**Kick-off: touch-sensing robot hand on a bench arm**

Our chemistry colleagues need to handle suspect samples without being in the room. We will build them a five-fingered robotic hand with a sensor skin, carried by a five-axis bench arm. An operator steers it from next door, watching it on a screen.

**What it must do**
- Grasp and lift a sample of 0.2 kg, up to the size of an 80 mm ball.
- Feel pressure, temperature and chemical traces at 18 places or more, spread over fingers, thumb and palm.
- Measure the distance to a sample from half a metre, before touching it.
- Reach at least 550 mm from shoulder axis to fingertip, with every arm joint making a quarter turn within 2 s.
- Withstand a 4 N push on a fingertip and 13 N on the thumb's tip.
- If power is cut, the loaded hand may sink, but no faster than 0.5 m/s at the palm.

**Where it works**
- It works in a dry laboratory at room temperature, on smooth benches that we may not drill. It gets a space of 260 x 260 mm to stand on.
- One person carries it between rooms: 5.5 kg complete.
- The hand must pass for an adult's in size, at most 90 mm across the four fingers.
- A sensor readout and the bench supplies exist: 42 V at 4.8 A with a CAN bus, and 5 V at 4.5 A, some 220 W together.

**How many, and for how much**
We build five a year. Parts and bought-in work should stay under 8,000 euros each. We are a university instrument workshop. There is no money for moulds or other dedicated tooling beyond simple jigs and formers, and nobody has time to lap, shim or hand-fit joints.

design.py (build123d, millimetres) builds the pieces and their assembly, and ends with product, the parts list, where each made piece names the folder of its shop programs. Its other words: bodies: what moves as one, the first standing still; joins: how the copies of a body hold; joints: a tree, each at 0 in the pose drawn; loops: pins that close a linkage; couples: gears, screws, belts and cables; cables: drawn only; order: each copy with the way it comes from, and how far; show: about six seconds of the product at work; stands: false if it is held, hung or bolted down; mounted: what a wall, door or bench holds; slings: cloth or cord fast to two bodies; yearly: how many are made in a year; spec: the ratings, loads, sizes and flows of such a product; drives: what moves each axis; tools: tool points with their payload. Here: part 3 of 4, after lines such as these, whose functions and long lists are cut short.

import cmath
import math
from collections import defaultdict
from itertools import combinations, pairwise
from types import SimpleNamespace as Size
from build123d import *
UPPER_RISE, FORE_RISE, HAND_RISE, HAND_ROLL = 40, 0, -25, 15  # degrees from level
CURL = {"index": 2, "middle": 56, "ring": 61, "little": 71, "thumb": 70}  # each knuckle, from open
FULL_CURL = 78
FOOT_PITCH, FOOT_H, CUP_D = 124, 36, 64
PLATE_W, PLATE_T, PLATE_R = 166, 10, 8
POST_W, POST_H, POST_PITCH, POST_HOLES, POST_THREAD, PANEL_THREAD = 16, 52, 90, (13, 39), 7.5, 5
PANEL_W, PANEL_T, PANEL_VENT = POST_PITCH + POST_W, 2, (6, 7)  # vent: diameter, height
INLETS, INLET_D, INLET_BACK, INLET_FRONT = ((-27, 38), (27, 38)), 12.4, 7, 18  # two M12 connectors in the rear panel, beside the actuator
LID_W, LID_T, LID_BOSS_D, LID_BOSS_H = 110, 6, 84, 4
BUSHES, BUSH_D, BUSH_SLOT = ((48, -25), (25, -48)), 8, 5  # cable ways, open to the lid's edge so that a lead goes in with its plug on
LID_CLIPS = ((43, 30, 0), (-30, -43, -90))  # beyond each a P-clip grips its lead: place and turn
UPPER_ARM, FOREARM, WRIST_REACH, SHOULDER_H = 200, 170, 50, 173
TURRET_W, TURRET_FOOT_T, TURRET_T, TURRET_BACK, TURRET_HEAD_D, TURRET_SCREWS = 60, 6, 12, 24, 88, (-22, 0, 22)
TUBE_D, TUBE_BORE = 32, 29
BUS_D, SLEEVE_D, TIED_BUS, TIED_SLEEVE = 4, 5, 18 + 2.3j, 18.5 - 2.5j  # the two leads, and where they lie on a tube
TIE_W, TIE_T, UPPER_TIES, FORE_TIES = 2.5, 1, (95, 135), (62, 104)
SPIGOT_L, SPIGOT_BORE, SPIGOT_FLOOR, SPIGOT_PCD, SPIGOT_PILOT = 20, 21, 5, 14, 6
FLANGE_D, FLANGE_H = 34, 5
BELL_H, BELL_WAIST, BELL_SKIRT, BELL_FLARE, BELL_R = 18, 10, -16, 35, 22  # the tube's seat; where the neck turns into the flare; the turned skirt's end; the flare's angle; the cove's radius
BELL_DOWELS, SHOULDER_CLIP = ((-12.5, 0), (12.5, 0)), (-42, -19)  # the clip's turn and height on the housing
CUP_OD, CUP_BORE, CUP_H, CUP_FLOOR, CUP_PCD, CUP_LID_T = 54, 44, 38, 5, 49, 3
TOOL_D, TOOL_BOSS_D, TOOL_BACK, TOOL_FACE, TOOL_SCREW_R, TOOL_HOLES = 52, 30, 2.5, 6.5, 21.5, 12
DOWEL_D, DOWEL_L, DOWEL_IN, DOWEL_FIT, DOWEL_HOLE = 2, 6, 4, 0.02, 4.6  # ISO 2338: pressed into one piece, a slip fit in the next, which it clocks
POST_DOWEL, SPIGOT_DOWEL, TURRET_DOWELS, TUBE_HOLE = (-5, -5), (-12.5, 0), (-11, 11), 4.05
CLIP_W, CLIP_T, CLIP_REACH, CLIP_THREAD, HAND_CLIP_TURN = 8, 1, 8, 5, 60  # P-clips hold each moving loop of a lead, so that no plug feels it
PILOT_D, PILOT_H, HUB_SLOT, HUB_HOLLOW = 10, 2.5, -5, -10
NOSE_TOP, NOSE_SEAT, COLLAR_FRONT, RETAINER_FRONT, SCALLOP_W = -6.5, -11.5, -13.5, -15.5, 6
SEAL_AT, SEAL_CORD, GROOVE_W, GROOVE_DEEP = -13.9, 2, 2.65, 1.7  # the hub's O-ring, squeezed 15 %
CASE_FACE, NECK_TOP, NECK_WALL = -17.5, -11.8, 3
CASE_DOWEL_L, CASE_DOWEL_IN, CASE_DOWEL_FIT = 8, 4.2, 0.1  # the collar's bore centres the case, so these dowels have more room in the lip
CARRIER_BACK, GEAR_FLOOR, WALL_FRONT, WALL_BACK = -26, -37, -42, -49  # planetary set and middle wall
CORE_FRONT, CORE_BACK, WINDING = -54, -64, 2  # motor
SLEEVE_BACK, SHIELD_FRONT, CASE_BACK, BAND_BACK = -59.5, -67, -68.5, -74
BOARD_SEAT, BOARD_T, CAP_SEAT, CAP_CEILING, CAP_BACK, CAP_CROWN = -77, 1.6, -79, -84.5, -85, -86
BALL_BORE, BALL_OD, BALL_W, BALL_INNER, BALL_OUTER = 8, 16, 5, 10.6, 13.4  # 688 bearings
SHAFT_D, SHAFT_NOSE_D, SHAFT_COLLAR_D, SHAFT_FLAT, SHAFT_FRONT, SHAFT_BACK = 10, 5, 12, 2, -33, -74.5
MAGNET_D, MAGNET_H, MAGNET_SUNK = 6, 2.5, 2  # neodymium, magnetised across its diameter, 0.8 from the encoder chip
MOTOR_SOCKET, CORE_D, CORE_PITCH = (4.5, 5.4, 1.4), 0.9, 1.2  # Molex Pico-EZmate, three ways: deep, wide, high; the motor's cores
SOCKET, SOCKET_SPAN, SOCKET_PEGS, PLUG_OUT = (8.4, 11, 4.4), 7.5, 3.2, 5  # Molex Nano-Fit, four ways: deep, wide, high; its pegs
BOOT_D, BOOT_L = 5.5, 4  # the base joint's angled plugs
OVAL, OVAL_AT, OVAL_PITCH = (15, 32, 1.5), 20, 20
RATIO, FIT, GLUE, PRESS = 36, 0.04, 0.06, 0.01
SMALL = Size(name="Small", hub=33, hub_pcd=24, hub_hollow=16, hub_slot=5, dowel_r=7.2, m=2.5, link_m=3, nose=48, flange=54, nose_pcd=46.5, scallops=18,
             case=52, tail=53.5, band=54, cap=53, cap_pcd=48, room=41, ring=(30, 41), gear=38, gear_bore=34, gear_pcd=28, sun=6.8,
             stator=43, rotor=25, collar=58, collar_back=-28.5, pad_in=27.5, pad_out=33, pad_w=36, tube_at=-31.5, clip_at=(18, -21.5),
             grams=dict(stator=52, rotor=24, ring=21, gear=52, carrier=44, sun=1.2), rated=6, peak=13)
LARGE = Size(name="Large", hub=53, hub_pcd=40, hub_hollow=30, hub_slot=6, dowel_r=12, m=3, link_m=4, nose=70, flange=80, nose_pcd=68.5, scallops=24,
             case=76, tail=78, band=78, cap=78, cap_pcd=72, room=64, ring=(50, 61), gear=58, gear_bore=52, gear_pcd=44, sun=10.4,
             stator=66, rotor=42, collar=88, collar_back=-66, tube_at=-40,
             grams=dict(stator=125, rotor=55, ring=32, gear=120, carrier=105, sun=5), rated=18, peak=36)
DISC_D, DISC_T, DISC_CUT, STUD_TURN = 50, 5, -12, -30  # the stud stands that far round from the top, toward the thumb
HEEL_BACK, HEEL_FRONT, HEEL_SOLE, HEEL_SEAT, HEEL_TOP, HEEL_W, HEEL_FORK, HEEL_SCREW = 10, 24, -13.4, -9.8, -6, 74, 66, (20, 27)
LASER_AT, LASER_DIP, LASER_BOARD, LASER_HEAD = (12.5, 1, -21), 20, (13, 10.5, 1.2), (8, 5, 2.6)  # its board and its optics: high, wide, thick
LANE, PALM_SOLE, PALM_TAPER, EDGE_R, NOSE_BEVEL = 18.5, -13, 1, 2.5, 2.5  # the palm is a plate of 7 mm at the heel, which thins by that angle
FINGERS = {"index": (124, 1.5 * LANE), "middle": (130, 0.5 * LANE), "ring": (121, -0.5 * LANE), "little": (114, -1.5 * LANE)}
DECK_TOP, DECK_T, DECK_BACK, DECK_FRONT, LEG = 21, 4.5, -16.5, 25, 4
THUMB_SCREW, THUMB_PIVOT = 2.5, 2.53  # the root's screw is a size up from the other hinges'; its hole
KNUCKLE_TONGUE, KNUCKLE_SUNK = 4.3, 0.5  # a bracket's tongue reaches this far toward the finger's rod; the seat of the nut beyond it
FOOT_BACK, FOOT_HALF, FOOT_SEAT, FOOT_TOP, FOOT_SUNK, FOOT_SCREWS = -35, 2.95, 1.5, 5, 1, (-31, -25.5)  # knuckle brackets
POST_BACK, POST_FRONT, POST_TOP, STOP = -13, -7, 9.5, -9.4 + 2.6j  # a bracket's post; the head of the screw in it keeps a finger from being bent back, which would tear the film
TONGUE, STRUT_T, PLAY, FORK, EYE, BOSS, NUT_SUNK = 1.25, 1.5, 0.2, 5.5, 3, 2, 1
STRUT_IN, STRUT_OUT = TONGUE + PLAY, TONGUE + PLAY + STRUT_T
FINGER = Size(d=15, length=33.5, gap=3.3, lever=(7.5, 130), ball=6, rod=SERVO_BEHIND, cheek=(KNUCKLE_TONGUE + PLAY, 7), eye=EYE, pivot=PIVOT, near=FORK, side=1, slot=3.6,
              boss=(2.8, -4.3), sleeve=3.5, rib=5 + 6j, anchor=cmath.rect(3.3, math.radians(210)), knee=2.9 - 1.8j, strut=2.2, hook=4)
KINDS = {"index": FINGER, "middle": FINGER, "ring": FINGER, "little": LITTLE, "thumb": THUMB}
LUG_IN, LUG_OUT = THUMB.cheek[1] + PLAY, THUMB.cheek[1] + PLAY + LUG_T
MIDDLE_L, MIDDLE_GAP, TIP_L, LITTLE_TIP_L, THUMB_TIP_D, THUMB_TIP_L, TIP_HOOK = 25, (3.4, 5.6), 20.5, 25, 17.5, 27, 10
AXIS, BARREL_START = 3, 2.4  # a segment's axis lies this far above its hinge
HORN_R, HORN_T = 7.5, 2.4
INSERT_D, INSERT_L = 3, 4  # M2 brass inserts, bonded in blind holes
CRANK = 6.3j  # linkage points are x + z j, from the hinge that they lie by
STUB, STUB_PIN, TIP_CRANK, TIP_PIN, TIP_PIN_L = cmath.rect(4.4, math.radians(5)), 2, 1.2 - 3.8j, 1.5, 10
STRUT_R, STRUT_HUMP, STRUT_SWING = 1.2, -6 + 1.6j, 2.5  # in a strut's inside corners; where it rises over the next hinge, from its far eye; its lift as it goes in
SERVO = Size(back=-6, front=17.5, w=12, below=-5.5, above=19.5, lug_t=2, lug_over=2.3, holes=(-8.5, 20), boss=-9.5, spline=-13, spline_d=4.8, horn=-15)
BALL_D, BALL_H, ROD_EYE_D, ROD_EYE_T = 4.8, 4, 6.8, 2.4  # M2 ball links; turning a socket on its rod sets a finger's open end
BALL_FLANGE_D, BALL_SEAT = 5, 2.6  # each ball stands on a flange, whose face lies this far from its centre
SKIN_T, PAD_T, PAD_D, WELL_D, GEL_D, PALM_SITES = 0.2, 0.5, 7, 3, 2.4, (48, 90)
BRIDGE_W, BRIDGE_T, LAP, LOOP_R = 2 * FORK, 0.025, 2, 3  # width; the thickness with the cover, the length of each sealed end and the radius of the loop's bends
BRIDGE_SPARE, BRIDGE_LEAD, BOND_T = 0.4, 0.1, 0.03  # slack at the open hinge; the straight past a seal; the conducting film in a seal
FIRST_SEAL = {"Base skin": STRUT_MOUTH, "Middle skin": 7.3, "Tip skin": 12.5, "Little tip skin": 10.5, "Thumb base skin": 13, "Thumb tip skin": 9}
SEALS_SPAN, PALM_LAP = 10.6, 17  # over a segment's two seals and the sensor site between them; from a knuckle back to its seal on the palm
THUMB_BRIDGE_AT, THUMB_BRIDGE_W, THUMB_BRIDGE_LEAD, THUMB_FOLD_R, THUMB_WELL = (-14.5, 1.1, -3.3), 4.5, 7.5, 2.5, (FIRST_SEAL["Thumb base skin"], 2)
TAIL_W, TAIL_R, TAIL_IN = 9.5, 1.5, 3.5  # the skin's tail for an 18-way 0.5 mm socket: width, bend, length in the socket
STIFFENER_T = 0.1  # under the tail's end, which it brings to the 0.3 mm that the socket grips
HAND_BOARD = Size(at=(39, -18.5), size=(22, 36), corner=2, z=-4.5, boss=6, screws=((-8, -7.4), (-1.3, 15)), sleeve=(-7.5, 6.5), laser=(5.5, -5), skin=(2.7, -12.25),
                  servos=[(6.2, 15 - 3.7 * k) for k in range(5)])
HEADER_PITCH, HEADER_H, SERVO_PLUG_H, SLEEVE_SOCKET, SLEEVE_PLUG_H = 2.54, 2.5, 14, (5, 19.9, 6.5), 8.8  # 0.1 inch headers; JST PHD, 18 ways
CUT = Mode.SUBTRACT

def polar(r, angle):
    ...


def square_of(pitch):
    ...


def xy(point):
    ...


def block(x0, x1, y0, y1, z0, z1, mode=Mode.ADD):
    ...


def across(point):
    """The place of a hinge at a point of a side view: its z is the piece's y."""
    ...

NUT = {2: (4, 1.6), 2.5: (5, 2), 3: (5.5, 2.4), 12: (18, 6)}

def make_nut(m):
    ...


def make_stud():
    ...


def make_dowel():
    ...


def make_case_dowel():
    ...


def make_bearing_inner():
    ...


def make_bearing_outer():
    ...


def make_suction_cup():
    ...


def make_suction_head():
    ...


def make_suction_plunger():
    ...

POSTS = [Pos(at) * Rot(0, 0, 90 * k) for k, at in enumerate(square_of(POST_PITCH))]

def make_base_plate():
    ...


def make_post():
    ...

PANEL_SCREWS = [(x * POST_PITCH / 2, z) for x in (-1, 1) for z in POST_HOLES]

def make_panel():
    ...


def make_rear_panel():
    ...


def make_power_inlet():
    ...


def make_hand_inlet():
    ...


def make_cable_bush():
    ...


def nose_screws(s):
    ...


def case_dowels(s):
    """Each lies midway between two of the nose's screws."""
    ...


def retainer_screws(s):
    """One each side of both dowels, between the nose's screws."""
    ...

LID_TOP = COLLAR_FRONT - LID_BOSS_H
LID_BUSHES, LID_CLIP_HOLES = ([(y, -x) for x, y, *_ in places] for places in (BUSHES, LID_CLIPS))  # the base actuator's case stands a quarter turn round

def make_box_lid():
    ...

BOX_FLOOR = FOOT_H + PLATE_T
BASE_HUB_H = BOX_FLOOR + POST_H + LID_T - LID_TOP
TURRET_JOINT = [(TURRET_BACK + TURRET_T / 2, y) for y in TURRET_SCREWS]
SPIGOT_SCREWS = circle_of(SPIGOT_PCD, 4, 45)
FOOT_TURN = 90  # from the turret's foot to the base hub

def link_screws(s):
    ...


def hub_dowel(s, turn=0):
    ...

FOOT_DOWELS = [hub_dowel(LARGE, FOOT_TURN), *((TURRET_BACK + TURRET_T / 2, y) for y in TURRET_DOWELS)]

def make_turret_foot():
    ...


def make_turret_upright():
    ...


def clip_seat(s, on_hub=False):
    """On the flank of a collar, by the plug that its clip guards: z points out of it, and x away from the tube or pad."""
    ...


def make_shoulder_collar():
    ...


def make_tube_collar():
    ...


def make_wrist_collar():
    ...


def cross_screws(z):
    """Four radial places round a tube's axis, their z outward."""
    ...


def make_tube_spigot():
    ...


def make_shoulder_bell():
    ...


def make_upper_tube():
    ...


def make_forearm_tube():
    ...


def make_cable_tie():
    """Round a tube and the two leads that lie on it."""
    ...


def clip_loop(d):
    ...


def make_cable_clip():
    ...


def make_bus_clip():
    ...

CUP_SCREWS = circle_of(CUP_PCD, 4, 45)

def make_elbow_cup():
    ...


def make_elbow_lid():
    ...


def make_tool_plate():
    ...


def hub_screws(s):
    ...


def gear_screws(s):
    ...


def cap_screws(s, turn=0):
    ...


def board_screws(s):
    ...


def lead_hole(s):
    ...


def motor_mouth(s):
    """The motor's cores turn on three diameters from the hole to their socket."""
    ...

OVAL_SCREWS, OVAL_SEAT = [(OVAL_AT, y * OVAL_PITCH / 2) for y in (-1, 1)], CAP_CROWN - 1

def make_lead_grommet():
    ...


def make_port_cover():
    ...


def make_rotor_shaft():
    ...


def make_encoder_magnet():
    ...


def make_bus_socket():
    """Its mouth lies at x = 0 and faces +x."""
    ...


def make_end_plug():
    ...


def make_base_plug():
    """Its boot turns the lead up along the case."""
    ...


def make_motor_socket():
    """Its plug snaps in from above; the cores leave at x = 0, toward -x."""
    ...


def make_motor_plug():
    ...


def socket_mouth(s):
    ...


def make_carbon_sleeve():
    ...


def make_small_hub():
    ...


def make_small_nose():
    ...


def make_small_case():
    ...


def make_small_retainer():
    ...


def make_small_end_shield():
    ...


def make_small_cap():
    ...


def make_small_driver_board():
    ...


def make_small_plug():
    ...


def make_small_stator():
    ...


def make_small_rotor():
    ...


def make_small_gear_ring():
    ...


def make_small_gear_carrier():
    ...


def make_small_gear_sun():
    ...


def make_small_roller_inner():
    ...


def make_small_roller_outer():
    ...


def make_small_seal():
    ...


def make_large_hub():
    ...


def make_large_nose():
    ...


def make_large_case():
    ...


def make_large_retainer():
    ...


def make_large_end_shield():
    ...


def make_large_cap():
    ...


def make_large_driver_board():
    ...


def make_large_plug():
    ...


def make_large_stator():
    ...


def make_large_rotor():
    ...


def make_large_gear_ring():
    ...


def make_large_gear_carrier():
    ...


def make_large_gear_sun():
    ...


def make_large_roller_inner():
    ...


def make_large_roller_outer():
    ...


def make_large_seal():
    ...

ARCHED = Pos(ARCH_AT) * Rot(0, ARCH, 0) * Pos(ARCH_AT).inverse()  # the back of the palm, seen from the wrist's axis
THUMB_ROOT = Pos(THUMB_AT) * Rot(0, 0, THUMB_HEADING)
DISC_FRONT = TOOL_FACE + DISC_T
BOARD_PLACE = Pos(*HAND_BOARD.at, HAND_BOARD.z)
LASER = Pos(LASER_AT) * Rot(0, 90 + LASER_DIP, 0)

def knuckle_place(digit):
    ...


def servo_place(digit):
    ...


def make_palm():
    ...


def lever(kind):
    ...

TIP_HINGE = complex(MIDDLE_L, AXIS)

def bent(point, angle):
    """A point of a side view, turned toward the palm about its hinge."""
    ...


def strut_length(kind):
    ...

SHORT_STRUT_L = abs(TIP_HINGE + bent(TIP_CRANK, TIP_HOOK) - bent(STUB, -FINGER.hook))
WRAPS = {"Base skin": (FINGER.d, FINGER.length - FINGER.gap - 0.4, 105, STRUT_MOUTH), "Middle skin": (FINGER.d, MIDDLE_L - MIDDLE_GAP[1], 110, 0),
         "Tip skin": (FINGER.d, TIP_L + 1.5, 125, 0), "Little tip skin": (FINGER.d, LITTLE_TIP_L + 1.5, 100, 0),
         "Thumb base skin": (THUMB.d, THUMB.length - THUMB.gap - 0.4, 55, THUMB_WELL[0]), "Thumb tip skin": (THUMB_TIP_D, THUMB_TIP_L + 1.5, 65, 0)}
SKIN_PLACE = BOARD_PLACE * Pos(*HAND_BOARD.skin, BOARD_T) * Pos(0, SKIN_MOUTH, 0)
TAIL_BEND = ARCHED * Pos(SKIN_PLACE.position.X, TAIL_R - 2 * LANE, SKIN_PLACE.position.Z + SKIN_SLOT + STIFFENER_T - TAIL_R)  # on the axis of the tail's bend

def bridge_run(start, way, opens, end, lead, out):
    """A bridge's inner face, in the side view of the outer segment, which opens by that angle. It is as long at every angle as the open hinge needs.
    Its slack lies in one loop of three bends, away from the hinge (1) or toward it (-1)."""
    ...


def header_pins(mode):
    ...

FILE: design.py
def make_servo_plug():
    with BuildPart() as p:
        block(-3.9, 3.9, -1.35, 1.35, HEADER_H, HEADER_H + SERVO_PLUG_H)
        header_pins(CUT)
    return p.part


def sleeve_tongue(mode):
    deep, wide, high = SLEEVE_SOCKET
    block(0.5 - deep / 2, deep / 2 - 0.5, 0.6 - wide / 2, wide / 2 - 0.6, 1.5, high, mode)
    block(0, deep / 2, -2, 2, 1.5, high, mode)  # key


def make_sleeve_socket():
    deep, wide, high = SLEEVE_SOCKET
    with BuildPart() as p:
        block(-deep / 2, deep / 2, -wide / 2, wide / 2, 0, high)
        sleeve_tongue(CUT)
    return p.part


def make_sleeve_plug():
    deep, wide, high = SLEEVE_SOCKET
    with BuildPart() as p:
        block(-deep / 2, deep / 2, -wide / 2, wide / 2, high, SLEEVE_PLUG_H)
        sleeve_tongue(Mode.ADD)
    return p.part


# ---------------------------------------------------------------- linkage
def meet(a, ra, b, rb, side):
    """Where a circle about a crosses one about b, to the left (1) or right (-1) of the line from a to b."""
    d = abs(b - a)
    along = (d * d + ra * ra - rb * rb) / (2 * d)
    return a + (b - a) / d * complex(along, side * math.sqrt(ra * ra - along * along))


def degrees(point):
    return math.degrees(cmath.phase(point))


def linkage(digit, curl):
    """The angles of a digit's pieces when its knuckle is bent by curl."""
    kind = KINDS[digit]
    anchor = bent(kind.anchor, -curl)
    crank = meet(kind.length, abs(CRANK), anchor, strut_length(kind), -1)
    second = -degrees((crank - kind.length) / CRANK)
    stub = bent(STUB, -second)
    pin = meet(TIP_HINGE, abs(TIP_CRANK), stub, SHORT_STRUT_L, 1)
    ball = (servo_place(digit).inverse() * knuckle_place(digit) * Rot(0, curl, 0) * Pos(lever(kind).real, -kind.side * kind.ball, lever(kind).imag)).position
    rise = ball.Z - SERVO.horn + BALL_SEAT
    horn = meet(0j, HORN_R, complex(ball.X, ball.Y), math.sqrt(kind.rod**2 - rise**2), -1)
    return Size(first=curl, second=second, third=-degrees((pin - TIP_HINGE) / TIP_CRANK), horn=degrees(horn),
                strut=curl - degrees(crank - anchor), tip_strut=second - degrees(pin - stub))


# ---------------------------------------------------------------- where each copy stands, what it moves with, and its step
PLACES, BODIES, FILMS, BRIDGES = defaultdict(list), defaultdict(list, base=[]), defaultdict(list), {}
JOINS, JOINTS, LOOPS, COUPLES, DRIVES, SLINGS, CABLES, ORDER = [], [], [], [], [], [], [], []
UP, DOWN, AHEAD, BEHIND, LEFT, RIGHT, FLIP = (0, 0, 1), (0, 0, -1), (1, 0, 0), (-1, 0, 0), (0, 1, 0), (0, -1, 0), Rot(180, 0, 0)


def point(frame, *at):
    return list((frame * Pos(*at or (0, 0, 0))).position)


def toward(frame, way):
    return list(((frame * Pos(way)).position - frame.position).normalized())


def put(piece, place, body):
    PLACES[piece].append(place)
    BODIES[body].append(name := f"{piece}-{len(PLACES[piece])}")
    return name


def step(copies, frame=None, way=UP, travel=30):
    copies = [copies] if isinstance(copies, str) else list(copies)
    return {"put": copies, "from": toward(frame, way), "travel": travel} if frame else {"put": copies}


def led_in(copy, frame, *moves):
    """A step whose way is several straight moves, from the copy's place outward."""
    return {"put": [copy], "path": [list((frame * Pos(move)).position - frame.position) for move in moves]}


def group(name, steps, *way_in):
    return [{"group": name, "steps": steps}, step(f"@{name}", *way_in)]


def screws(piece, frame, points, z, body, flip=False):
    """Screws whose heads bear at z of the frame; one step."""
    seat = FLIP if flip else Location()
    copies = [put(piece, frame * Pos(x, y, z) * seat, body) for x, y in points]
    return step(copies, frame * seat, UP, float(piece.rpartition("x")[2]) + 2)


def pinned(copy, frames, body, piece="Dowel", deep=DOWEL_IN):
    """Presses a dowel into the copy at each frame, whose z points out of it; one step."""
    pins = [put(piece, frame * Pos(0, 0, -deep), body) for frame in frames]
    JOINS.extend([pin, copy, "press"] for pin in pins)
    return step(pins, frames[0], UP, DOWEL_L)


def with_dowels(copy, frames, body, *way_in):
    return group(f"{copy.lower()} with dowels", [step(copy), pinned(copy, frames, body)], *way_in)


def hinge(name, on, moves, frame, axis, span=None, **more):
    JOINTS.append({"name": name, "type": "hinge", "on": on, "moves": moves, "at": point(frame), "axis": toward(frame, axis), **({"range": span} if span else {}), **more})


def cable(d, finish, *stations):
    """Each station: body, frame, point and direction in that frame."""
    CABLES.append({"d": d, "finish": finish, "through": [[body, point(frame, *at), toward(frame, way)] for body, frame, at, way in stations]})


def frame_at(parent, origin, x, z):
    return parent * Location(Plane(origin, x, z))


ARM = Rot(0, 0, 180)  # x along the reach, y toward the shoulder's and elbow's caps
UPPER_Y = -TURRET_BACK - LARGE.tube_at
ELBOW_Y = UPPER_Y + SMALL.tube_at
FORE_Y = ELBOW_Y - CUP_H / 2
PITCH_Y = FORE_Y - SMALL.tube_at
UPPER = ARM * Pos(0, 0, SHOULDER_H) * Rot(0, -UPPER_RISE, 0)
FORE = UPPER * Pos(UPPER_ARM, 0, 0) * Rot(0, UPPER_RISE - FORE_RISE, 0)
WRIST = FORE * Pos(FOREARM, PITCH_Y + SMALL.pad_out, 0) * Rot(0, FORE_RISE - HAND_RISE, 0)
HAND = WRIST * Pos(WRIST_REACH, 0, 0) * Rot(HAND_ROLL, 0, 0)
PALM = HAND * ARCHED
TIES = {"upper arm": [frame_at(UPPER, (x, UPPER_Y, 0), UP, BEHIND) for x in UPPER_TIES], "forearm": [frame_at(FORE, (x, FORE_Y, 0), RIGHT, AHEAD) for x in FORE_TIES]}

# Each arm axis: its size, the links of its case and of its hub, their frames, its range and speed.
AXES = {
    "base": Size(size=LARGE, case="base", out="turret", at=frame_at(ARM, (0, 0, BASE_HUB_H), LEFT, UP), hub=ARM * Pos(0, 0, BASE_HUB_H), span=[-150, 150], speed=60),
    "shoulder": Size(size=LARGE, case="upper arm", out="turret", at=frame_at(UPPER, (0, -TURRET_BACK, 0), AHEAD, RIGHT),
                     hub=frame_at(ARM, (0, -TURRET_BACK, SHOULDER_H), DOWN, RIGHT), span=[-UPPER_RISE, 180 - UPPER_RISE], speed=60),
    "elbow": Size(size=SMALL, case="upper arm", out="forearm", at=frame_at(UPPER, (UPPER_ARM, ELBOW_Y, 0), BEHIND, RIGHT),
                  hub=frame_at(FORE, (0, ELBOW_Y, 0), AHEAD, RIGHT), span=[a + UPPER_RISE - FORE_RISE for a in (-130, 130)], speed=60),
    "pitch": Size(size=SMALL, case="forearm", out="wrist", at=frame_at(FORE, (FOREARM, PITCH_Y, 0), BEHIND, LEFT),
                  hub=frame_at(WRIST, (0, -SMALL.pad_out, 0), AHEAD, LEFT), span=[a + HAND_RISE - FORE_RISE for a in (-100, 100)], speed=90),
    "roll": Size(size=SMALL, case="wrist", out="hand", at=frame_at(WRIST, (WRIST_REACH, 0, 0), RIGHT, AHEAD),
                 hub=frame_at(HAND, (0, 0, 0), UP, AHEAD), span=[a - HAND_ROLL for a in (-150, 150)], speed=90),
}
SOCKET_Z = BOARD_SEAT - BOARD_T - SOCKET[2] / 2


def actuator(name):
    """Places one joint. Returns the steps that build it on the bench, the steps that fix it in its collar, and its two plugs' steps."""
    a = AXES[name]
    s, at, body, spin = a.size, a.at, a.case, f"{name} rotor"
    part = lambda piece, on=body, place=at: put(f"{s.name} {piece}", place, on)
    bearing = lambda z: [put("Bearing outer", at * Pos(0, 0, z - BALL_W), body), put("Bearing inner", at * Pos(0, 0, z - BALL_W), spin)]
    shell, front, rear = part("case"), bearing(WALL_FRONT), bearing(SHIELD_FRONT)
    gears = [part("gear ring"), part("gear carrier", a.out, a.hub), part("gear sun", spin)]
    tail = at * Rot(0, 0, 90 * (name == "pitch"))  # shield, board and cap fit in quarter turns; the pitch joint's plugs lie along the forearm
    coils, magnets, shaft = part("stator"), part("rotor", spin), put("Rotor shaft", at, spin)
    target = put("Encoder magnet", at * Pos(0, 0, SHAFT_BACK + MAGNET_SUNK - MAGNET_H), spin)
    band, deck = part("end shield", place=tail), tail * Pos(0, 0, BOARD_SEAT) * FLIP
    driver, mouths = part("driver board", place=deck), [deck * Rot(0, 0, turn) * Pos(socket_mouth(s), 0, BOARD_T) for turn in (90, -90)]
    sockets, plugs = [put("Bus socket", m, body) for m in mouths], []
    for k, m in enumerate(mouths):
        plugs.append(put("Base plug" if name == "base" else "End plug" if name == "roll" and k else f"{s.name} plug", m, body))
    phase_socket, phase_plug = (put(piece, deck * Pos(motor_mouth(s), 0, BOARD_T), body) for piece in ("Motor socket", "Motor plug"))
    grommet = put("Lead grommet", tail * Pos(lead_hole(s)), body)
    rollers = [part("roller outer"), part("roller inner", a.out, a.hub)]
    # The shaft is pressed in while the front inner ring can be backed up; it then guides the rotor into the stator and on to its collar.
    core = [step(shell), pinned(shell, [at * Pos(x, y, CASE_FACE) for x, y in case_dowels(s)], body, "Case dowel", CASE_DOWEL_IN), step(front, at, UP, 35),
            step(shaft, at, DOWN, 40), step(gears, at, UP, 30), screws(f"Button screw M{s.link_m}x12", at, gear_screws(s), WALL_BACK, body, True),
            step(coils, at, DOWN, 20), step(magnets, at, DOWN, 25), step(target, at, DOWN, 5),
            *group(f"{name} shield", [step(band), step(rear, at, UP, 8), step(grommet, at, DOWN, 10)], at, DOWN, 12),
            *group(f"{name} driver", [step(driver), step([*sockets, phase_socket], at, DOWN, 5)], at, DOWN, 10),
            screws("Pan screw M2x6", tail, board_screws(s), BOARD_SEAT - BOARD_T, body, True), step(phase_plug, at, DOWN, 5), step(part("cap", place=tail), at, DOWN, 15),
            screws(f"Cap screw M{s.m}x16", tail, cap_screws(s), CAP_SEAT, body, True)]
    if s is LARGE:
        core += [step(put("Port cover", at * Pos(OVAL_AT, 0, OVAL_SEAT) * FLIP, body), at, DOWN, 5), screws("Button screw M2.5x4", at, OVAL_SCREWS, OVAL_SEAT - OVAL[2], body, True)]
    else:
        core.append(step(sleeve := put("Carbon sleeve", at, body), at, UP, 50))
        JOINS.append([sleeve, shell, "glue"])
    keeper, lip, flange = part("retainer"), part("seal", place=at * Pos(0, 0, SEAL_AT)), part("hub", a.out, a.hub)
    core += [step(rollers, at, UP, 10), *group(f"{name} retainer", [step(keeper), step(lip) | {"in_place": "opened"}], at, UP, 10),
             screws("Sunk screw M2x6", at, retainer_screws(s), RETAINER_FRONT, body), step(flange, at, UP, 20),
             screws(f"Cap screw M{s.m}x20", a.hub, hub_screws(s), HUB_SLOT, a.out), pinned(flange, [a.hub * Pos(hub_dowel(s))], a.out)]
    finish = [step(part("nose"), at, UP, 18), screws(f"Cap screw M{s.m}x12", at, nose_screws(s), NOSE_SEAT, body)]
    JOINS.extend([[coils, shell, "glue"], [magnets, shaft, "glue"], [target, shaft, "glue"], [grommet, band, "press"], [front[0], shell, "press"], [rear[0], band, "press"],
                  [front[1], shaft, "press"], [rear[1], shaft, "glue"], *([k, driver, "solder"] for k in (*sockets, phase_socket))])
    JOINS.extend([p, k, "press"] for p, k in zip((*plugs, phase_plug), (*sockets, phase_socket)))  # each plug also latches in its socket
    carried = name == "shoulder"  # here the hub stands still and the case turns
    hinge(name, *((a.out, body) if carried else (body, a.out)), at, UP, a.span)
    hinge(spin, body, spin, at, UP)
    COUPLES.append({"follows": spin, "drive": name, "ratio": -RATIO if carried else RATIO, "between": [gears[2], gears[1]], "unit": True})
    peak = s.rated if carried else s.peak  # the controller limits the shoulder, to spare the suction cups
    DRIVES.append({"joint": name, "by": [coils, magnets], "rated": s.rated, "peak": peak, "speed": a.speed})
    x, turn = lead_hole(s)[0], BOARD_SEAT - BOARD_T - 0.9
    for y in (-CORE_PITCH, 0, CORE_PITCH):
        cable(CORE_D, "black rubber", (body, tail, (x, y, CORE_BACK - WINDING), DOWN), (body, tail, (x, y, turn + 3 * CORE_D), DOWN), (body, tail, (motor_mouth(s), y, turn), AHEAD))
    return core, finish, [step(p, m, AHEAD, 25) for p, m in zip(plugs, mouths)]


def in_collar(name, collar_steps):
    core, finish, plugs = actuator(name)
    guard = clip("Bus clip", *BUS_CLIPS[name], 6) if name in BUS_CLIPS else []
    return [*collar_steps, *group(f"{name} actuator", core, AXES[name].at, DOWN, 75), *finish, *plugs, *guard]


def with_spigot(holder, piece, frame, reach, z, body, dowels=(SPIGOT_DOWEL,)):
    """A collar or cup with a tube spigot on its side. Returns its steps and the spigot's frame."""
    seat = frame_at(frame, (reach, 0, z), UP, AHEAD)
    return [step(put(holder, frame, body)), *with_dowels(put(piece, seat, body), [seat * Pos(at) * FLIP for at in dowels], body, seat, UP, 16),
            screws("Cap screw M3x10", seat, SPIGOT_SCREWS, SPIGOT_FLOOR, body)], seat


def tube_screws(seat, height, body):
    return [screws("Button screw M4x6", seat * place, [(0, 0)], TUBE_D / 2, body) for place in cross_screws(height + SPIGOT_L / 2)]


# Each clip's body and place. On the wrist the bus's clip lies back to back on the sleeve's, under one screw.
WRIST_CLIP = AXES["roll"].at * clip_seat(SMALL, on_hub=True)
ON_LID = [("base", ARM * Pos(x, y, BASE_HUB_H + LID_TOP) * Rot(0, 0, turn)) for x, y, turn in LID_CLIPS]
BUS_CLIPS = {"lid": ON_LID[0], **{k: (AXES[k].case, AXES[k].at * clip_seat(AXES[k].size)) for k in ("shoulder", "elbow", "pitch")},
             "wrist": ("wrist", WRIST_CLIP * Pos(0, 0, 2 * CLIP_T) * Rot(0, 0, 180))}
SLEEVE_CLIPS = {"lid": ON_LID[1], "wrist": ("wrist", WRIST_CLIP), "hand": ("hand", AXES["roll"].hub * Rot(0, 0, HAND_CLIP_TURN) * Pos(TOOL_SCREW_R, 0, DISC_FRONT))}


def clip(piece, body, at, length=None):
    """A P-clip and, if its length is given, its screw."""
    return [step(put(piece, at, body), at, UP, 10), *([screws(f"Button screw M3x{length}", at, [(0, 0)], 2 * CLIP_T, body)] if length else [])]


def build_stand():
    floor, lid = ARM * Pos(0, 0, FOOT_H), AXES["base"].at
    steps = [step(put("Base plate", floor, "base"))]
    for post in POSTS:
        at = ARM * Pos(0, 0, BOX_FLOOR) * post
        steps += with_dowels(put("Post", at, "base"), [at * Pos(POST_DOWEL) * FLIP], "base", ARM, UP, 10)
    steps.append(screws("Sunk screw M4x16", floor, square_of(POST_PITCH), 0, "base", True))
    for k, (x, y) in enumerate(square_of(FOOT_PITCH)):
        at = ARM * Pos(x, y, 0) * Rot(0, 0, 0 if y > 0 else 180)
        steps.append(step([put("Suction cup", at, "base"), put("Suction head", at, "base"), put("Suction plunger", at * across(21j), "base")], ARM, DOWN, 10))
    ORDER.extend(group("stand", [*steps, screws("Cap screw M6x16", floor, square_of(FOOT_PITCH), PLATE_T, "base")]))
    top = put("Box lid", lid, "base")
    bushes = [put("Cable bush", lid * Pos(x, y, LID_TOP), "base") for x, y in LID_BUSHES]
    JOINS.extend([b, top, "press"] for b in bushes)
    ORDER.extend([*group("base joint", in_collar("base", [step(top), step(bushes, lid, UP, 10)]), ARM, UP, 70), screws("Sunk screw M4x12", lid, square_of(POST_PITCH), LID_TOP, "base"),
                  *clip("Bus clip", *BUS_CLIPS["lid"], 6), *clip("Cable clip", *SLEEVE_CLIPS["lid"], 6)])
    for turn in (0, 90, 180, 270):
        at = frame_at(ARM * Rot(0, 0, turn), (PANEL_W / 2, 0, BOX_FLOOR), LEFT, AHEAD)
        wall = put("Rear panel" if turn == 180 else "Panel", at, "base")
        steps = [step(wall, at, UP, 6)]
        if turn == 180:
            inlets = [put(piece, at * Pos(place), "base") for piece, place in zip(("Power inlet", "Hand inlet"), INLETS)]
            nuts = [put("Nut M12", at * Pos(*place, PANEL_T), "base") for place in INLETS]
            steps = group("rear panel", [step(wall), step(inlets, at, DOWN, 20), step(nuts, at, UP, 18)], at, UP, 16)
        ORDER.extend([*steps, screws("Button screw M3x6", at, PANEL_SCREWS, PANEL_T, "base")])

def build_arm():
    foot, shoulder, elbow, pitch, roll = AXES["base"].hub * Rot(0, 0, -FOOT_TURN), *(AXES[k] for k in ("shoulder", "elbow", "pitch", "roll"))
    heels = [foot * Pos(*at, TURRET_FOOT_T) * FLIP for at in FOOT_DOWELS[1:]]
    turret = [step(put("Turret foot", foot, "turret")), *with_dowels(put("Turret upright", shoulder.hub, "turret"), heels, "turret", foot, UP, 10),
              screws("Sunk screw M5x16", foot, TURRET_JOINT, 0, "turret", True)]
    ORDER.extend([*group("turret", turret, foot, UP, 10), screws("Sunk screw M4x12", AXES["base"].hub, link_screws(LARGE), TURRET_FOOT_T, "turret")])

    steps, seat = with_spigot("Shoulder collar", "Shoulder bell", shoulder.at, LARGE.collar / 2, LARGE.tube_at, "upper arm", BELL_DOWELS)
    ORDER.extend([*group("shoulder joint", in_collar("shoulder", steps), shoulder.at, DOWN, 10), screws("Cap screw M4x12", shoulder.hub, link_screws(LARGE), TURRET_T / 2, "turret"),
                  step(put("Upper tube", seat * Pos(0, 0, BELL_H), "upper arm"), seat, UP, 25), *tube_screws(seat, BELL_H, "upper arm")])
    steps, seat = with_spigot("Tube collar", "Tube spigot", elbow.at, SMALL.pad_out, SMALL.tube_at, "upper arm")
    ORDER.extend([*group("elbow joint", in_collar("elbow", steps), seat, DOWN, 25), *tube_screws(seat, FLANGE_H, "upper arm")])

    steps, root = with_spigot("Elbow cup", "Tube spigot", elbow.hub, SMALL.pad_out, CUP_H / 2, "forearm")
    steps += [step(put("Forearm tube", root * Pos(0, 0, FLANGE_H), "forearm"), root, UP, 25), *tube_screws(root, FLANGE_H, "forearm")]
    ORDER.extend([*group("forearm", steps, elbow.hub, UP, 10), screws("Cap screw M3x10", elbow.hub, link_screws(SMALL), CUP_FLOOR, "forearm"),
                  step(put("Elbow lid", elbow.hub * Pos(0, 0, CUP_H), "forearm"), elbow.hub, UP, 6), screws("Button screw M2.5x8", elbow.hub, CUP_SCREWS, CUP_H + CUP_LID_T, "forearm")])
    steps, seat = with_spigot("Tube collar", "Tube spigot", pitch.at, SMALL.pad_out, SMALL.tube_at, "forearm")
    ORDER.extend([*group("pitch joint", in_collar("pitch", steps), seat, DOWN, 25), *tube_screws(seat, FLANGE_H, "forearm")])

    ORDER.extend(in_collar("roll", [step(put("Wrist collar", roll.at, "wrist"), pitch.hub, UP, 6),
                                    screws("Sunk screw M3x12", pitch.hub, link_screws(SMALL), SMALL.pad_out - SMALL.pad_in, "wrist")]))
    ORDER.extend([step(put("Tool plate", roll.hub, "hand"), roll.hub, UP, 6), screws("Sunk screw M3x12", roll.hub, link_screws(SMALL), TOOL_FACE, "hand"),
                  step(stud := put("Stud", roll.hub * Pos(*polar(TOOL_SCREW_R, STUD_TURN), TOOL_BACK + 14), "hand"), roll.hub, UP, 8)])
    JOINS.append([stud, "Tool plate-1", "glue"])  # threadlocker
    ORDER.extend([*clip("Cable clip", *SLEEVE_CLIPS["wrist"]), *clip("Bus clip", *BUS_CLIPS["wrist"], 8)])
    for tube_, (body, places) in zip(("Upper tube-1", "Forearm tube-1"), TIES.items()):
        ORDER.append(step(ties := [put("Cable tie", at, body) for at in places]) | {"in_place": "tied"})
        JOINS.extend([k, tube_, "tie"] for k in ties)


def sensor_site(skin, frame, body):
    """A pressure pad, shut in under its cover, and its gel cell on a skin's face; the frame's z points into the hand."""
    copies = [put(piece, frame, body) for piece in ("Pressure pad", "Pad cover", "Gel pad")]
    # The gel only clings to the film and is peeled off after use
    JOINS.extend([k, skin, "glue"] for k in copies[1:])
    return [step(k, frame, DOWN, 3) for k in copies]


def segment(piece, skin, frame, opens, axis, body):
    """A segment with its skin and sensor site, built aside. A tip's site lies by its dome, where it meets what it grasps."""
    d, end, *_ = WRAPS[skin]
    bone, film = put(piece, frame, body), put(skin, frame * Pos(0, 0, axis), body)
    JOINS.append([film, bone, "glue"])  # double-sided film
    first, last, z = FIRST_SEAL[skin], FIRST_SEAL[skin] + SEALS_SPAN, axis - d / 2 - SKIN_T  # where the two bridges leave it
    FILMS[body.split()[0]].append((body, film, frame, opens, complex(first, z - BOND_T), last))
    site = frame * Pos(end - PAD_D / 2 - 2 if piece.endswith("tip") else (first + last - PAD_D / 2) / 2 + 0.3, 0, z)
    return [step(bone), step(film, frame, AHEAD, end + 20), *sensor_site(film, site, body)]


def bolt(frame, at, side, body, head=FORK, nut=NUT_SUNK - FORK, screw="Hinge screw M2x12", m=2):
    """A screw and its nut across a hinge, the head toward that side; threadlocker keeps the hinge's play as it is set."""
    axis = frame * across(at) * (Location() if side > 0 else FLIP)
    steps = [step(put(f"Nut M{m}", axis * Pos(0, 0, nut) * FLIP, body), axis, DOWN, 12), screws(screw, axis, [(0, 0)], head, body)]
    JOINS.append([*steps[0]["put"], *steps[1]["put"], "glue"])
    return steps


def bonded_inserts(frames):
    """Inserts in the palm, one at each frame, whose z points out of it; one step."""
    inserts = [put("Insert", frame, "hand") for frame in frames]
    JOINS.extend([k, "Palm-1", "glue"] for k in inserts)
    return step(inserts, frames[0], UP, INSERT_L + 1)


def build_digit(digit):
    """Returns the steps that build a digit aside and fit it, with its servo, to the palm."""
    thumb, long = digit == "thumb", digit not in ("thumb", "little")
    kind, now, ends = KINDS[digit], linkage(digit, CURL[digit]), [linkage(digit, curl) for curl in range(0, FULL_CURL + 1, 6)]
    side, root, seat = kind.side, PALM * knuckle_place(digit), PALM * servo_place(digit)
    horn_body, rod_body, first_body, strut_body, second_body, link_body, tip_body = (f"{digit} {k}" for k in ("horn", "rod", "base", "strut", "second", "tip strut", "tip"))
    span = lambda angle, spare=2: [min(getattr(e, angle) for e in ends) - getattr(now, angle) - spare, max(getattr(e, angle) for e in ends) - getattr(now, angle) + spare]
    first = root * Rot(0, now.first, 0)
    second = first * Pos(kind.length, 0, 0) * Rot(0, now.second, 0)
    strut, horn = root * Pos(kind.anchor.real, 0, kind.anchor.imag) * Rot(0, now.strut, 0), seat * Rot(0, 0, now.horn)
    near, far = horn * Pos(HORN_R, 0, SERVO.horn - BALL_SEAT), first * across(lever(kind)) * (FLIP if thumb else Location()) * Pos(0, 0, -kind.ball)
    along = (far.position - near.position).normalized()
    rod_at = Location(Plane(near.position, along, along.cross(Vector(toward(root, LEFT)))))
    title, motor = ("Thumb", "Thumb servo") if thumb else ("Finger", "Servo")

    steps = segment(f"{title} base", "Thumb base skin" if thumb else "Base skin", first, now.first, AXIS, first_body)
    ball_link = [put(f"{title} rod", rod_at, rod_body), put("Link ball", near, horn_body), put("Link ball", far, first_body)]
    bar = put("Little strut" if digit == "little" else f"{title} strut", strut * Pos(0, side * (STRUT_IN + STRUT_OUT) / 2 + STRUT_T / 2, 0) * Rot(90, 0, 0), strut_body)
    anchor = put("Thumb anchor pin" if thumb else "Anchor pin", root * across(kind.anchor) * (FLIP if side > 0 else Location()) * Pos(0, 0, -STRUT_OUT), "hand")
    JOINS.append([socket := put(f"{title} ball sleeve", far * Pos(0, 0, BALL_SEAT), first_body), BODIES[first_body][0], "glue"])
    swing = 0 if kind is FINGER else -STRUT_SWING  # the strut goes into its segment from behind, lifted over the next hinge's boss where it must be
    way_in, lifted = (strut * Rot(0, swing, 0), BEHIND, 45), {"turn": {"at": point(strut), "axis": toward(root, LEFT), "angle": swing}} if swing else {}
    if thumb:
        steps.append(step(bar, *way_in) | lifted)
    else:
        bracket = [step(foot := put("Knuckle bracket", root, "hand")), step(anchor, root, LEFT, 8), step(bar, root, LEFT, 4),
                   *bolt(root, STOP, side, "hand", FOOT_HALF, NUT[2][1] - FOOT_HALF, "Pan screw M2x6")]
        steps += [{"group": f"{digit} bracket", "steps": bracket}, step(f"@{digit} bracket", *way_in) | lifted,
                  *bolt(first, 0j, side, first_body, nut=KNUCKLE_SUNK - kind.cheek[1], screw="Hinge screw M2x14")]
    steps += [step(socket, far, DOWN, 12), step(ball_link, far, DOWN, 8),
              *bolt(first, lever(kind), side, first_body, -kind.boss[1], -kind.ball - BALL_H / 2, "Pan screw M2x16" if thumb else "Pan screw M2x14"),
              step(put(f"{motor} horn", horn, horn_body), horn, UP, 5), *bolt(near * Rot(-90, 0, 0), 0j, 1, horn_body, BALL_H / 2, -BALL_SEAT - HORN_T, "Pan screw M2x10")]
    JOINS.append([anchor, "Palm-1" if thumb else foot, "glue"])
    if long:
        link_at = first * Pos(kind.length + STUB.real, 0, STUB.imag) * Rot(0, now.tip_strut, 0)
        tip = second * Pos(TIP_HINGE.real, 0, TIP_HINGE.imag) * Rot(0, now.third, 0)
        steps += [step(stub := put("Stub pin", link_at * across(0j) * Pos(0, 0, -STRUT_OUT), first_body), first, RIGHT, 6),
                  step(put("Tip strut", link_at * Pos(0, -STRUT_IN, 0) * Rot(90, 0, 0), link_body), first, RIGHT, 4)]
        JOINS.append([stub, BODIES[first_body][0], "glue"])
    pieces = ("Finger middle", "Middle skin") if long else ("Thumb tip", "Thumb tip skin") if thumb else ("Little tip", "Little tip skin")
    steps += [*group(f"{digit} second", segment(*pieces, second, now.second - kind.hook, AXIS, second_body), second, AHEAD, 35), *bolt(second, 0j, side, second_body), *bolt(second, CRANK, side, second_body)]
    if long:
        steps += [*group(f"{digit} tip", segment("Finger tip", "Tip skin", tip, now.third - TIP_HOOK, 0, tip_body), tip, AHEAD, 10), *bolt(tip, 0j, side, tip_body),
                  step(pin := put("Tip pin", tip * across(TIP_CRANK) * Pos(0, 0, -TIP_PIN_L / 2), tip_body), tip, LEFT, 14)]
        JOINS.append([pin, BODIES[tip_body][0], "glue"])
    if thumb:
        nut, pivot = bolt(PALM * THUMB_ROOT, 0j, side, "hand", kind.near + PLAY, NUT_SUNK - LUG_OUT, "Hinge screw M2.5x25", THUMB_SCREW)
        JOINS.append([*nut["put"], "Palm-1", "glue"])
        steps = [nut | {"travel": 4}, {"group": digit, "steps": steps}, led_in(f"@{digit}", PALM * THUMB_ROOT, (10, 0, 0), (40, -10, 0)), pivot, step(anchor, root, RIGHT, 12)]
    else:
        feet = [(x, 0) for x in FOOT_SCREWS]
        steps = [bonded_inserts([root * Pos(*at, FOOT_SEAT) for at in feet]), *group(digit, steps, root, AHEAD, 45), screws("Pan screw M2x8", root, feet, FOOT_TOP, "hand")]
    servo, lugs = [put(motor, seat, "hand"), put(f"{motor} output", horn, horn_body)], [(x, 0) for x in SERVO.holes]
    for x, _ in lugs:  # while the frame is still empty, each nut goes down the servo's window and along into its groove, and is bonded there
        nut = put("Nut M2", seat * Pos(x, 0, NUT_SUNK - DECK_T - NUT[2][1]), "hand")
        steps.insert(0, led_in(nut, seat, (math.copysign(6, -x), 0, 0), (0, 0, 30)))
        JOINS.append([nut, "Palm-1", "glue"])
    steps += [step(servo, seat, UP, 20), screws("Pan screw M2x12", seat, lugs, SERVO.lug_t, "hand"), screws("Pan screw M2x6", horn, [(0, 0)], SERVO.horn, horn_body, True)]

    hinge(f"{digit} servo", "hand", horn_body, seat, UP, span("horn", 0))
    JOINTS.append({"name": rod_body, "type": "ball", "on": horn_body, "moves": rod_body, "at": point(near), "axis": toward(seat, UP), "range": {"tilt": [-10, 10], "lean": [-10, 10], "turn": [-100, 100]}})
    hinge(f"{digit} knuckle", "hand", first_body, root, LEFT, span("first"))
    hinge(strut_body, "hand", strut_body, strut * Pos(0, side * (STRUT_IN + STRUT_OUT) / 2, 0), LEFT, span("strut"))
    hinge(second_body, first_body, second_body, second, LEFT, span("second"))
    LOOPS.extend([{"between": [rod_body, first_body], "at": point(far), "type": "ball"},
                  {"between": [strut_body, second_body], "at": point(second, CRANK.real, side * (STRUT_IN + STRUT_OUT) / 2, CRANK.imag), "axis": toward(root, LEFT)}])
    if long:
        hinge(link_body, first_body, link_body, link_at * Pos(0, -(STRUT_IN + STRUT_OUT) / 2, 0), LEFT, span("tip_strut"))
        hinge(tip_body, second_body, tip_body, tip, LEFT, span("third"))
        LOOPS.append({"between": [link_body, tip_body], "at": point(tip, TIP_CRANK.real, -(STRUT_IN + STRUT_OUT) / 2, TIP_CRANK.imag), "axis": toward(root, LEFT)})
    rated, peak = (0.2, 0.42) if thumb else (0.1, 0.21)  # a third of the stall torque, and what the servo's current limit lets through
    DRIVES.append({"joint": f"{digit} servo", "by": servo, "rated": rated, "peak": peak, "speed": 400})
    return steps


def fit_hand_board():
    seat = PALM * BOARD_PLACE
    card, places = put("Hand board", seat, "hand"), [seat * Pos(*at, BOARD_T) for at in (HAND_BOARD.sleeve, *HAND_BOARD.servos)]
    sockets = [put("Servo header" if k else "Sleeve socket", at, "hand") for k, at in enumerate(places)]
    plugs = [put("Servo plug" if k else "Sleeve plug", at, "hand") for k, at in enumerate(places)]
    sockets.append(put("Skin socket", PALM * SKIN_PLACE, "hand"))
    JOINS.extend([*([k, card, "solder"] for k in sockets), *([p, k, "press"] for p, k in zip(plugs, sockets))])
    return [bonded_inserts([seat * Pos(at) for at in HAND_BOARD.screws]), *group("hand board", [step(card), step(sockets, seat, UP, 5)], seat, UP, 10),
            screws("Pan screw M2x6", seat, HAND_BOARD.screws, BOARD_T, "hand"), step(plugs, seat, UP, 8)]


def fit_bridges(digit, palm_skin):
    """Each is sealed to both skins with film that conducts only through its thickness. Returns the steps."""
    steps, behind = [], ("hand", palm_skin)
    lap = PALM * THUMB_ROOT * Pos(THUMB_BRIDGE_AT) if digit == "thumb" else HAND * Pos(FINGERS[digit][0] - PALM_LAP - LAP, FINGERS[digit][1], PALM_SOLE - SKIN_T - BOND_T)
    for name, (body, film, frame, opens, first, last) in zip(("knuckle", "second", "third"), FILMS[digit]):
        piece, seen, in_well = f"{digit.title()} {name} bridge", frame.inverse() * lap, body == "thumb base"
        at, way = complex(*point(seen)[::2]), complex(*toward(seen, AHEAD)[::2])
        BRIDGES[piece] = at, way, bridge_run(at, way, opens, first, *((THUMB_BRIDGE_LEAD, -1) if in_well else (LAP + BRIDGE_LEAD, 1)))
        strip = put(piece, frame * Pos(0, THUMB_BRIDGE_AT[1] * in_well, 0), body)
        steps.append(step(strip) | {"in_place": "threaded"} if in_well else step(strip, frame * Rot(0, -degrees(way) / 2, 0), DOWN, 6))
        SLINGS.append([strip, behind[0], body])
        JOINS.extend([strip, k, "glue"] for k in (behind[1], film))
        behind, lap = (body, film), frame * Pos(last - LAP, 0, first.imag)
    return steps


def build_hand():
    hub_frame, (x, y) = AXES["roll"].hub, HEEL_SCREW
    steps = [step(palm := put("Palm", PALM, "hand"))]
    for digit in reversed(CURL):
        steps += build_digit(digit)
    film, backing = put("Palm skin", HAND, "hand"), put("Tail stiffener", HAND * TAIL_BEND * Pos(0, 0, TAIL_R - STIFFENER_T), "hand")
    steps += [*fit_hand_board(), *group("palm skin", [step(film), step(backing, PALM, DOWN, 1)], HAND, BEHIND, 110)]
    for site in PALM_SITES:
        for _, lane in FINGERS.values():
            steps += sensor_site(film, HAND * Pos(site, lane, PALM_SOLE - SKIN_T), "hand")
    for digit in CURL:
        steps += fit_bridges(digit, film)
    mount, laser = put("Hand mount", HAND, "hand"), put("Laser sensor", HAND * LASER, "hand")
    JOINS.extend([[film, palm, "glue"], [backing, film, "glue"], [laser, mount, "glue"]])
    ORDER.extend([*group("hand mount", [step(mount), step(laser, HAND * LASER, UP, 5)], HAND, AHEAD, 15),
                  step(put("Nut M3", hub_frame * Pos(*polar(TOOL_SCREW_R, STUD_TURN), DISC_FRONT), "hand"), HAND, AHEAD, 8),
                  screws("Cap screw M3x10", hub_frame, [polar(-TOOL_SCREW_R, STUD_TURN)], DISC_FRONT, "hand"),
                  *clip("Cable clip", *SLEEVE_CLIPS["hand"], 12), *group("hand", steps, HAND, AHEAD, 20),
                  *(led_in(put("Nut M3", HAND * Pos(x, k * y, HEEL_TOP - NUT_SUNK / 2), "hand"), HAND, (0, 0, 4), (0, 20 * k, 0)) for k in (-1, 1)),
                  screws("Button screw M3x12", HAND, [(x, y), (x, -y)], HEEL_SOLE, "hand", True)])


def lay_cables():
    bus, plug_end, plug_y = "black rubber", lambda s: s.cap / 2 + PLUG_OUT, lambda hub, way: hub - way * SOCKET_Z
    boot_r, boot_top, lid = LARGE.cap / 2 + BOOT_D / 2 + 0.5, BASE_HUB_H + BOARD_SEAT - BOARD_T + BOOT_L, BASE_HUB_H + LID_TOP
    power_in, hand_in = ((INLET_BACK - PANEL_W / 2, -x, BOX_FLOOR + z) for x, z in INLETS)
    shoulder, elbow, pitch = plug_y(-TURRET_BACK, 1), plug_y(ELBOW_Y, 1), plug_y(PITCH_Y, -1)
    base, turret, upper, fore, wrist, hand, palm = (lambda at, way, b=b, f=f: (b, f, at, way) for b, f in (
        ("base", ARM), ("turret", ARM), ("upper arm", UPPER), ("forearm", FORE), ("wrist", WRIST), ("hand", HAND), ("hand", PALM)))
    tied = lambda body, at: [(body, tie, (*xy(at), 0), UP if body == "forearm" else DOWN) for tie in TIES[body]]
    board = lambda at, z, way=DOWN: ("hand", PALM * BOARD_PLACE, (*at, BOARD_T + z), way)
    through = lambda d, body, at, way: [(body, at, (CLIP_REACH, way * y, clip_loop(d).imag), (0, way, 0)) for y in (-CLIP_W / 2, CLIP_W / 2)]
    bus_clip, sleeve_clip = (lambda name, way, d=d, clips=clips: through(d, *clips[name], way) for d, clips in ((BUS_D, BUS_CLIPS), (SLEEVE_D, SLEEVE_CLIPS)))
    bush = lambda at: [base((*at, z), UP) for z in (lid - LID_T, lid)]
    # 42 V and CAN, from cap to cap. Each moving loop hangs between two clips, or a clip and a tie: 290 mm at base and shoulder, 200 at the elbow, 170 at the wrist.
    cable(BUS_D, bus, base(power_in, AHEAD), base((-34, 26, 72), (-0.1, -0.2, -1)), base((-39, 18, 61), (-0.3, -0.8, -0.5)), base((-boot_r, 0, boot_top), DOWN))
    cable(BUS_D, bus, base((boot_r, 0, boot_top), UP), base((45, -12, 72), (0.2, -0.9, 1)), *bush(BUSHES[0]), base((50, -10, 123), (0.1, 1, 0.2)), *bus_clip("lid", 1),
          base((61, 73, 102), (0.7, 1, -0.8)), base((91, 58, 62), (0.4, -1, -0.4)), base((89, -17, 90), (-0.3, -1, 1)), base((62, -40, 145), (-0.5, 0.4, 1)), *bus_clip("shoulder", 1),
          upper((25, 27, -52), (-0.6, 1, -1)), upper((8, 50, -60), (-1, 0.9, 0.6)), upper((0, shoulder, -plug_end(LARGE)), UP))
    cable(BUS_D, bus, upper((0, shoulder, plug_end(LARGE)), UP), upper((18, shoulder - 10, 64), (0.9, -0.5, 0.1)), upper((56, 28, 38), (0.7, -0.4, -0.6)), *tied("upper arm", TIED_BUS),
          upper((160, 34, 31), (0.55, 0.6, 0.6)), upper((181, elbow - 6, 51), (1, 0.6, 0)), upper((UPPER_ARM, elbow, plug_end(SMALL)), DOWN))
    cable(BUS_D, bus, upper((UPPER_ARM, elbow, -plug_end(SMALL)), DOWN), upper((194, 55, -48), (-0.6, -1, -0.4)), upper((183, 33, -40), (-0.4, -1, 1)), *bus_clip("elbow", 1),
          fore((-13, -38, -42), (-0.5, -1, -0.3)), fore((-12, -91, -38), (1, -0.8, 0.9)), fore((24, -79, -10), (0.9, 1, 0.5)), *tied("forearm", TIED_BUS),
          fore((116, -58, -2), (0.9, -1, 0.1)), fore((127, -79, 0), (1, -1, 0)), fore((FOREARM - plug_end(SMALL), pitch, 0), AHEAD))
    cable(BUS_D, bus, fore((FOREARM + plug_end(SMALL), pitch, 0), AHEAD), fore((219, -79, 12), (0.3, 0.3, 1)), fore((203, -67, 37), (-1, 0.4, 0.4)), fore((167, -54, 34), (-1, 0.5, -0.4)),
          *bus_clip("pitch", 1), fore((155, 1, 39), (0.6, 0.5, 1)), fore((182, 0, 59), (1, -0.2, 0.3)), wrist((35, -33, 62), (1, 0, -0.6)), wrist((50, -35, 36), (-0.3, -0.1, -1)),
          *bus_clip("wrist", -1), wrist((2, -36, 33), (-1, 0.2, 1)), wrist((-23, -14, 52), (-0.6, 1, -0.3)), wrist((WRIST_REACH + SOCKET_Z, 0, plug_end(SMALL)), DOWN))
    # The hand's sleeve: seventeen single cores in a braid. A clip grips it on the lid and on each side of the roll joint, with a loop of 185 mm between those two.
    cable(SLEEVE_D, bus, base(hand_in, AHEAD), base((-23, -35, 77), (1, -0.5, -0.5)), base((-3, -43, 71), (1, -0.3, 0)), *bush(BUSHES[1]), base((20, -49, 117), (-1, -0.1, 1)),
          base((8, -50, 122), (-1, -0.1, 0)), *sleeve_clip("lid", -1), base((-71, -70, 102), (-0.6, -1, -0.8)), base((-18, -97, 62), (1, 0.2, 0.2)), base((19, -75, 108), (0.2, 0.4, 1)),
          turret((16, -46, 200), (0.2, 0.3, 1)), *tied("upper arm", TIED_SLEEVE), upper((166, -20, 28), (0.3, -1, 0.1)), fore((2, -78, 14), (0.7, -0.3, -0.3)), *tied("forearm", TIED_SLEEVE),
          fore((135, -54, 29), (0.3, 0.2, 1)), fore((140, -24, 65), (0.2, 1, 0.3)), wrist((-19, -17, 40), (1, 0.1, -0.5)), *sleeve_clip("wrist", -1), wrist((57, -41, 30), (0.4, -1, 0.1)),
          wrist((60, -77, 24), (-0.1, -1, -0.7)), wrist((60, -88, -2), (0.1, 0.2, -1)), wrist((63, -65, -21), (0.1, 1, 0)), hand((15, -39, 0), (0, 1, 0.6)), *sleeve_clip("hand", -1),
          hand((22, -16, 31), (0.9, 0.4, 0)), board(HAND_BOARD.sleeve, SLEEVE_PLUG_H))
    ways = {"thumb": [((55, 0, 33), (-0.8, -0.4, -0.3))], "index": [((69, 19, 33), (-0.2, -1, -0.1)), ((66, -3, 33), (-0.7, -0.7, 0)), ((53, -7, 29), (-0.9, 0, -0.4))],
            "middle": [((72, -2, 35), (-0.5, -0.8, 0)), ((55, -11, 31), (-0.9, -0.1, -0.3))], "ring": [((57, -14, 33), (-0.9, -0.3, -0.2))], "little": [((54, -23, 32), (-0.8, 0.4, -0.4))]}
    (x, y), (lx, ly) = HAND_BOARD.at, HAND_BOARD.laser
    for core, colour in enumerate(("#5a3420 plastic", "#d8261c plastic", "#f08a1c plastic"), -1):  # return, 5 V and signal
        shift = 1.1 * core
        for (digit, way), (a, b) in zip(ways.items(), HAND_BOARD.servos):
            cable(1, colour, ("hand", PALM * servo_place(digit), (SERVO.back, 0, 15 + shift), BEHIND), *(palm((u - 0.7 * shift, v, w + 0.8 * shift), heading) for (u, v, w), heading in way),
                  board((a - core * HEADER_PITCH, b), HEADER_H + SERVO_PLUG_H))
    for shift in (-1.5, -0.5, 0.5, 1.5):
        cable(0.8, "#d8261c plastic", ("hand", HAND * LASER, (LASER_BOARD[0] / 2 - 1, shift, -1.2), AHEAD), hand((10 + shift, -3, -33.5), (0.2, -1, -0.2)), hand((15 + shift, -24, -29), (0.3, -1, 0.5)),
              hand((26 + shift, -41, -10), (0.4, 0, 1)), palm((x - 2 + shift, y - 16, 6), (0.6, 0.7, 0.3)), board((lx + shift, ly), 0))


build_stand()
build_arm()
build_hand()
lay_cables()

if __name__ == "__main__":
    def copies(piece, shape):
        return [place * shape for place in PLACES[piece]]

    assembly = Compound(children=[
        *copies("Base plate", make_base_plate()),  # Base plate
        *copies("Post", make_post()),  # Post
        *copies("Dowel", make_dowel()),  # Dowel
        *copies("Case dowel", make_case_dowel()),  # Case dowel
        *copies("Suction cup", make_suction_cup()),  # Suction cup
        *copies("Suction head", make_suction_head()),  # Suction head
        *copies("Suction plunger", make_suction_plunger()),  # Suction plunger
        *copies("Box lid", make_box_lid()),  # Box lid
        *copies("Cable bush", make_cable_bush()),  # Cable bush
        *copies("Large case", make_large_case()),  # Large case
        *copies("Bearing outer", make_bearing_outer()),  # Bearing outer
        *copies("Bearing inner", make_bearing_inner()),  # Bearing inner
        *copies("Large gear ring", make_large_gear_ring()),  # Large gear ring

        *copies("Large gear carrier", make_large_gear_carrier()),  # Large gear carrier
        *copies("Large gear sun", make_large_gear_sun()),  # Large gear sun
        *copies("Large stator", make_large_stator()),  # Large stator
        *copies("Large rotor", make_large_rotor()),  # Large rotor
        *copies("Rotor shaft", make_rotor_shaft()),  # Rotor shaft
        *copies("Encoder magnet", make_encoder_magnet()),  # Encoder magnet
        *copies("Large end shield", make_large_end_shield()),  # Large end shield
        *copies("Large driver board", make_large_driver_board()),  # Large driver board
        *copies("Bus socket", make_bus_socket()),  # Bus socket
        *copies("Large plug", make_large_plug()),  # Large plug
        *copies("Base plug", make_base_plug()),  # Base plug
        *copies("Motor socket", make_motor_socket()),  # Motor socket
        *copies("Motor plug", make_motor_plug()),  # Motor plug
        *copies("Lead grommet", make_lead_grommet()),  # Lead grommet
        *copies("Large retainer", make_large_retainer()),  # Large retainer
        *copies("Large roller outer", make_large_roller_outer()),  # Large roller outer
        *copies("Large roller inner", make_large_roller_inner()),  # Large roller inner
        *copies("Large cap", make_large_cap()),  # Large cap
        *copies("Port cover", make_port_cover()),  # Port cover
        *copies("Large nose", make_large_nose()),  # Large nose
        *copies("Large seal", make_large_seal()),  # Large seal
        *copies("Large hub", make_large_hub()),  # Large hub
        *copies("Panel", make_panel()),  # Panel
        *copies("Rear panel", make_rear_panel()),  # Rear panel
        *copies("Power inlet", make_power_inlet()),  # Power inlet
        *copies("Hand inlet", make_hand_inlet()),  # Hand inlet
        *copies("Nut M12", make_nut(12)),  # Nut M12
        *copies("Turret foot", make_turret_foot()),  # Turret foot
        *copies("Turret upright", make_turret_upright()),  # Turret upright
        *copies("Shoulder collar", make_shoulder_collar()),  # Shoulder collar
        *copies("Shoulder bell", make_shoulder_bell()),  # Shoulder bell
        *copies("Upper tube", make_upper_tube()),  # Upper tube
        *copies("Tube collar", make_tube_collar()),  # Tube collar
        *copies("Tube spigot", make_tube_spigot()),  # Tube spigot
        *copies("Small case", make_small_case()),  # Small case
        *copies("Small gear ring", make_small_gear_ring()),  # Small gear ring
        *copies("Small gear carrier", make_small_gear_carrier()),  # Small gear carrier
        *copies("Small gear sun", make_small_gear_sun()),  # Small gear sun
        *copies("Small stator", make_small_stator()),  # Small stator
        *copies("Small rotor", make_small_rotor()),  # Small rotor
        *copies("Small end shield", make_small_end_shield()),  # Small end shield
        *copies("Small driver board", make_small_driver_board()),  # Small driver board
        *copies("Small plug", make_small_plug()),  # Small plug
        *copies("Small retainer", make_small_retainer()),  # Small retainer
        *copies("Small roller outer", make_small_roller_outer()),  # Small roller outer
        *copies("Small roller inner", make_small_roller_inner()),  # Small roller inner
        *copies("Small cap", make_small_cap()),  # Small cap
        *copies("Carbon sleeve", make_carbon_sleeve()),  # Carbon sleeve
        *copies("Small nose", make_small_nose()),  # Small nose
        *copies("Small seal", make_small_seal()),  # Small seal
        *copies("Small hub", make_small_hub()),  # Small hub
        *copies("Elbow cup", make_elbow_cup()),  # Elbow cup
        *copies("Forearm tube", make_forearm_tube()),  # Forearm tube
        *copies("Elbow lid", make_elbow_lid()),  # Elbow lid
        *copies("Wrist collar", make_wrist_collar()),  # Wrist collar
        *copies("End plug", make_end_plug()),  # End plug
        *copies("Tool plate", make_tool_plate()),  # Tool plate
        *copies("Stud", make_stud()),  # Stud
        *copies("Cable tie", make_cable_tie()),  # Cable tie
        *copies("Cable clip", make_cable_clip()),  # Cable clip
        *copies("Bus clip", make_bus_clip()),  # Bus clip
        *copies("Palm", make_palm()),  # Palm
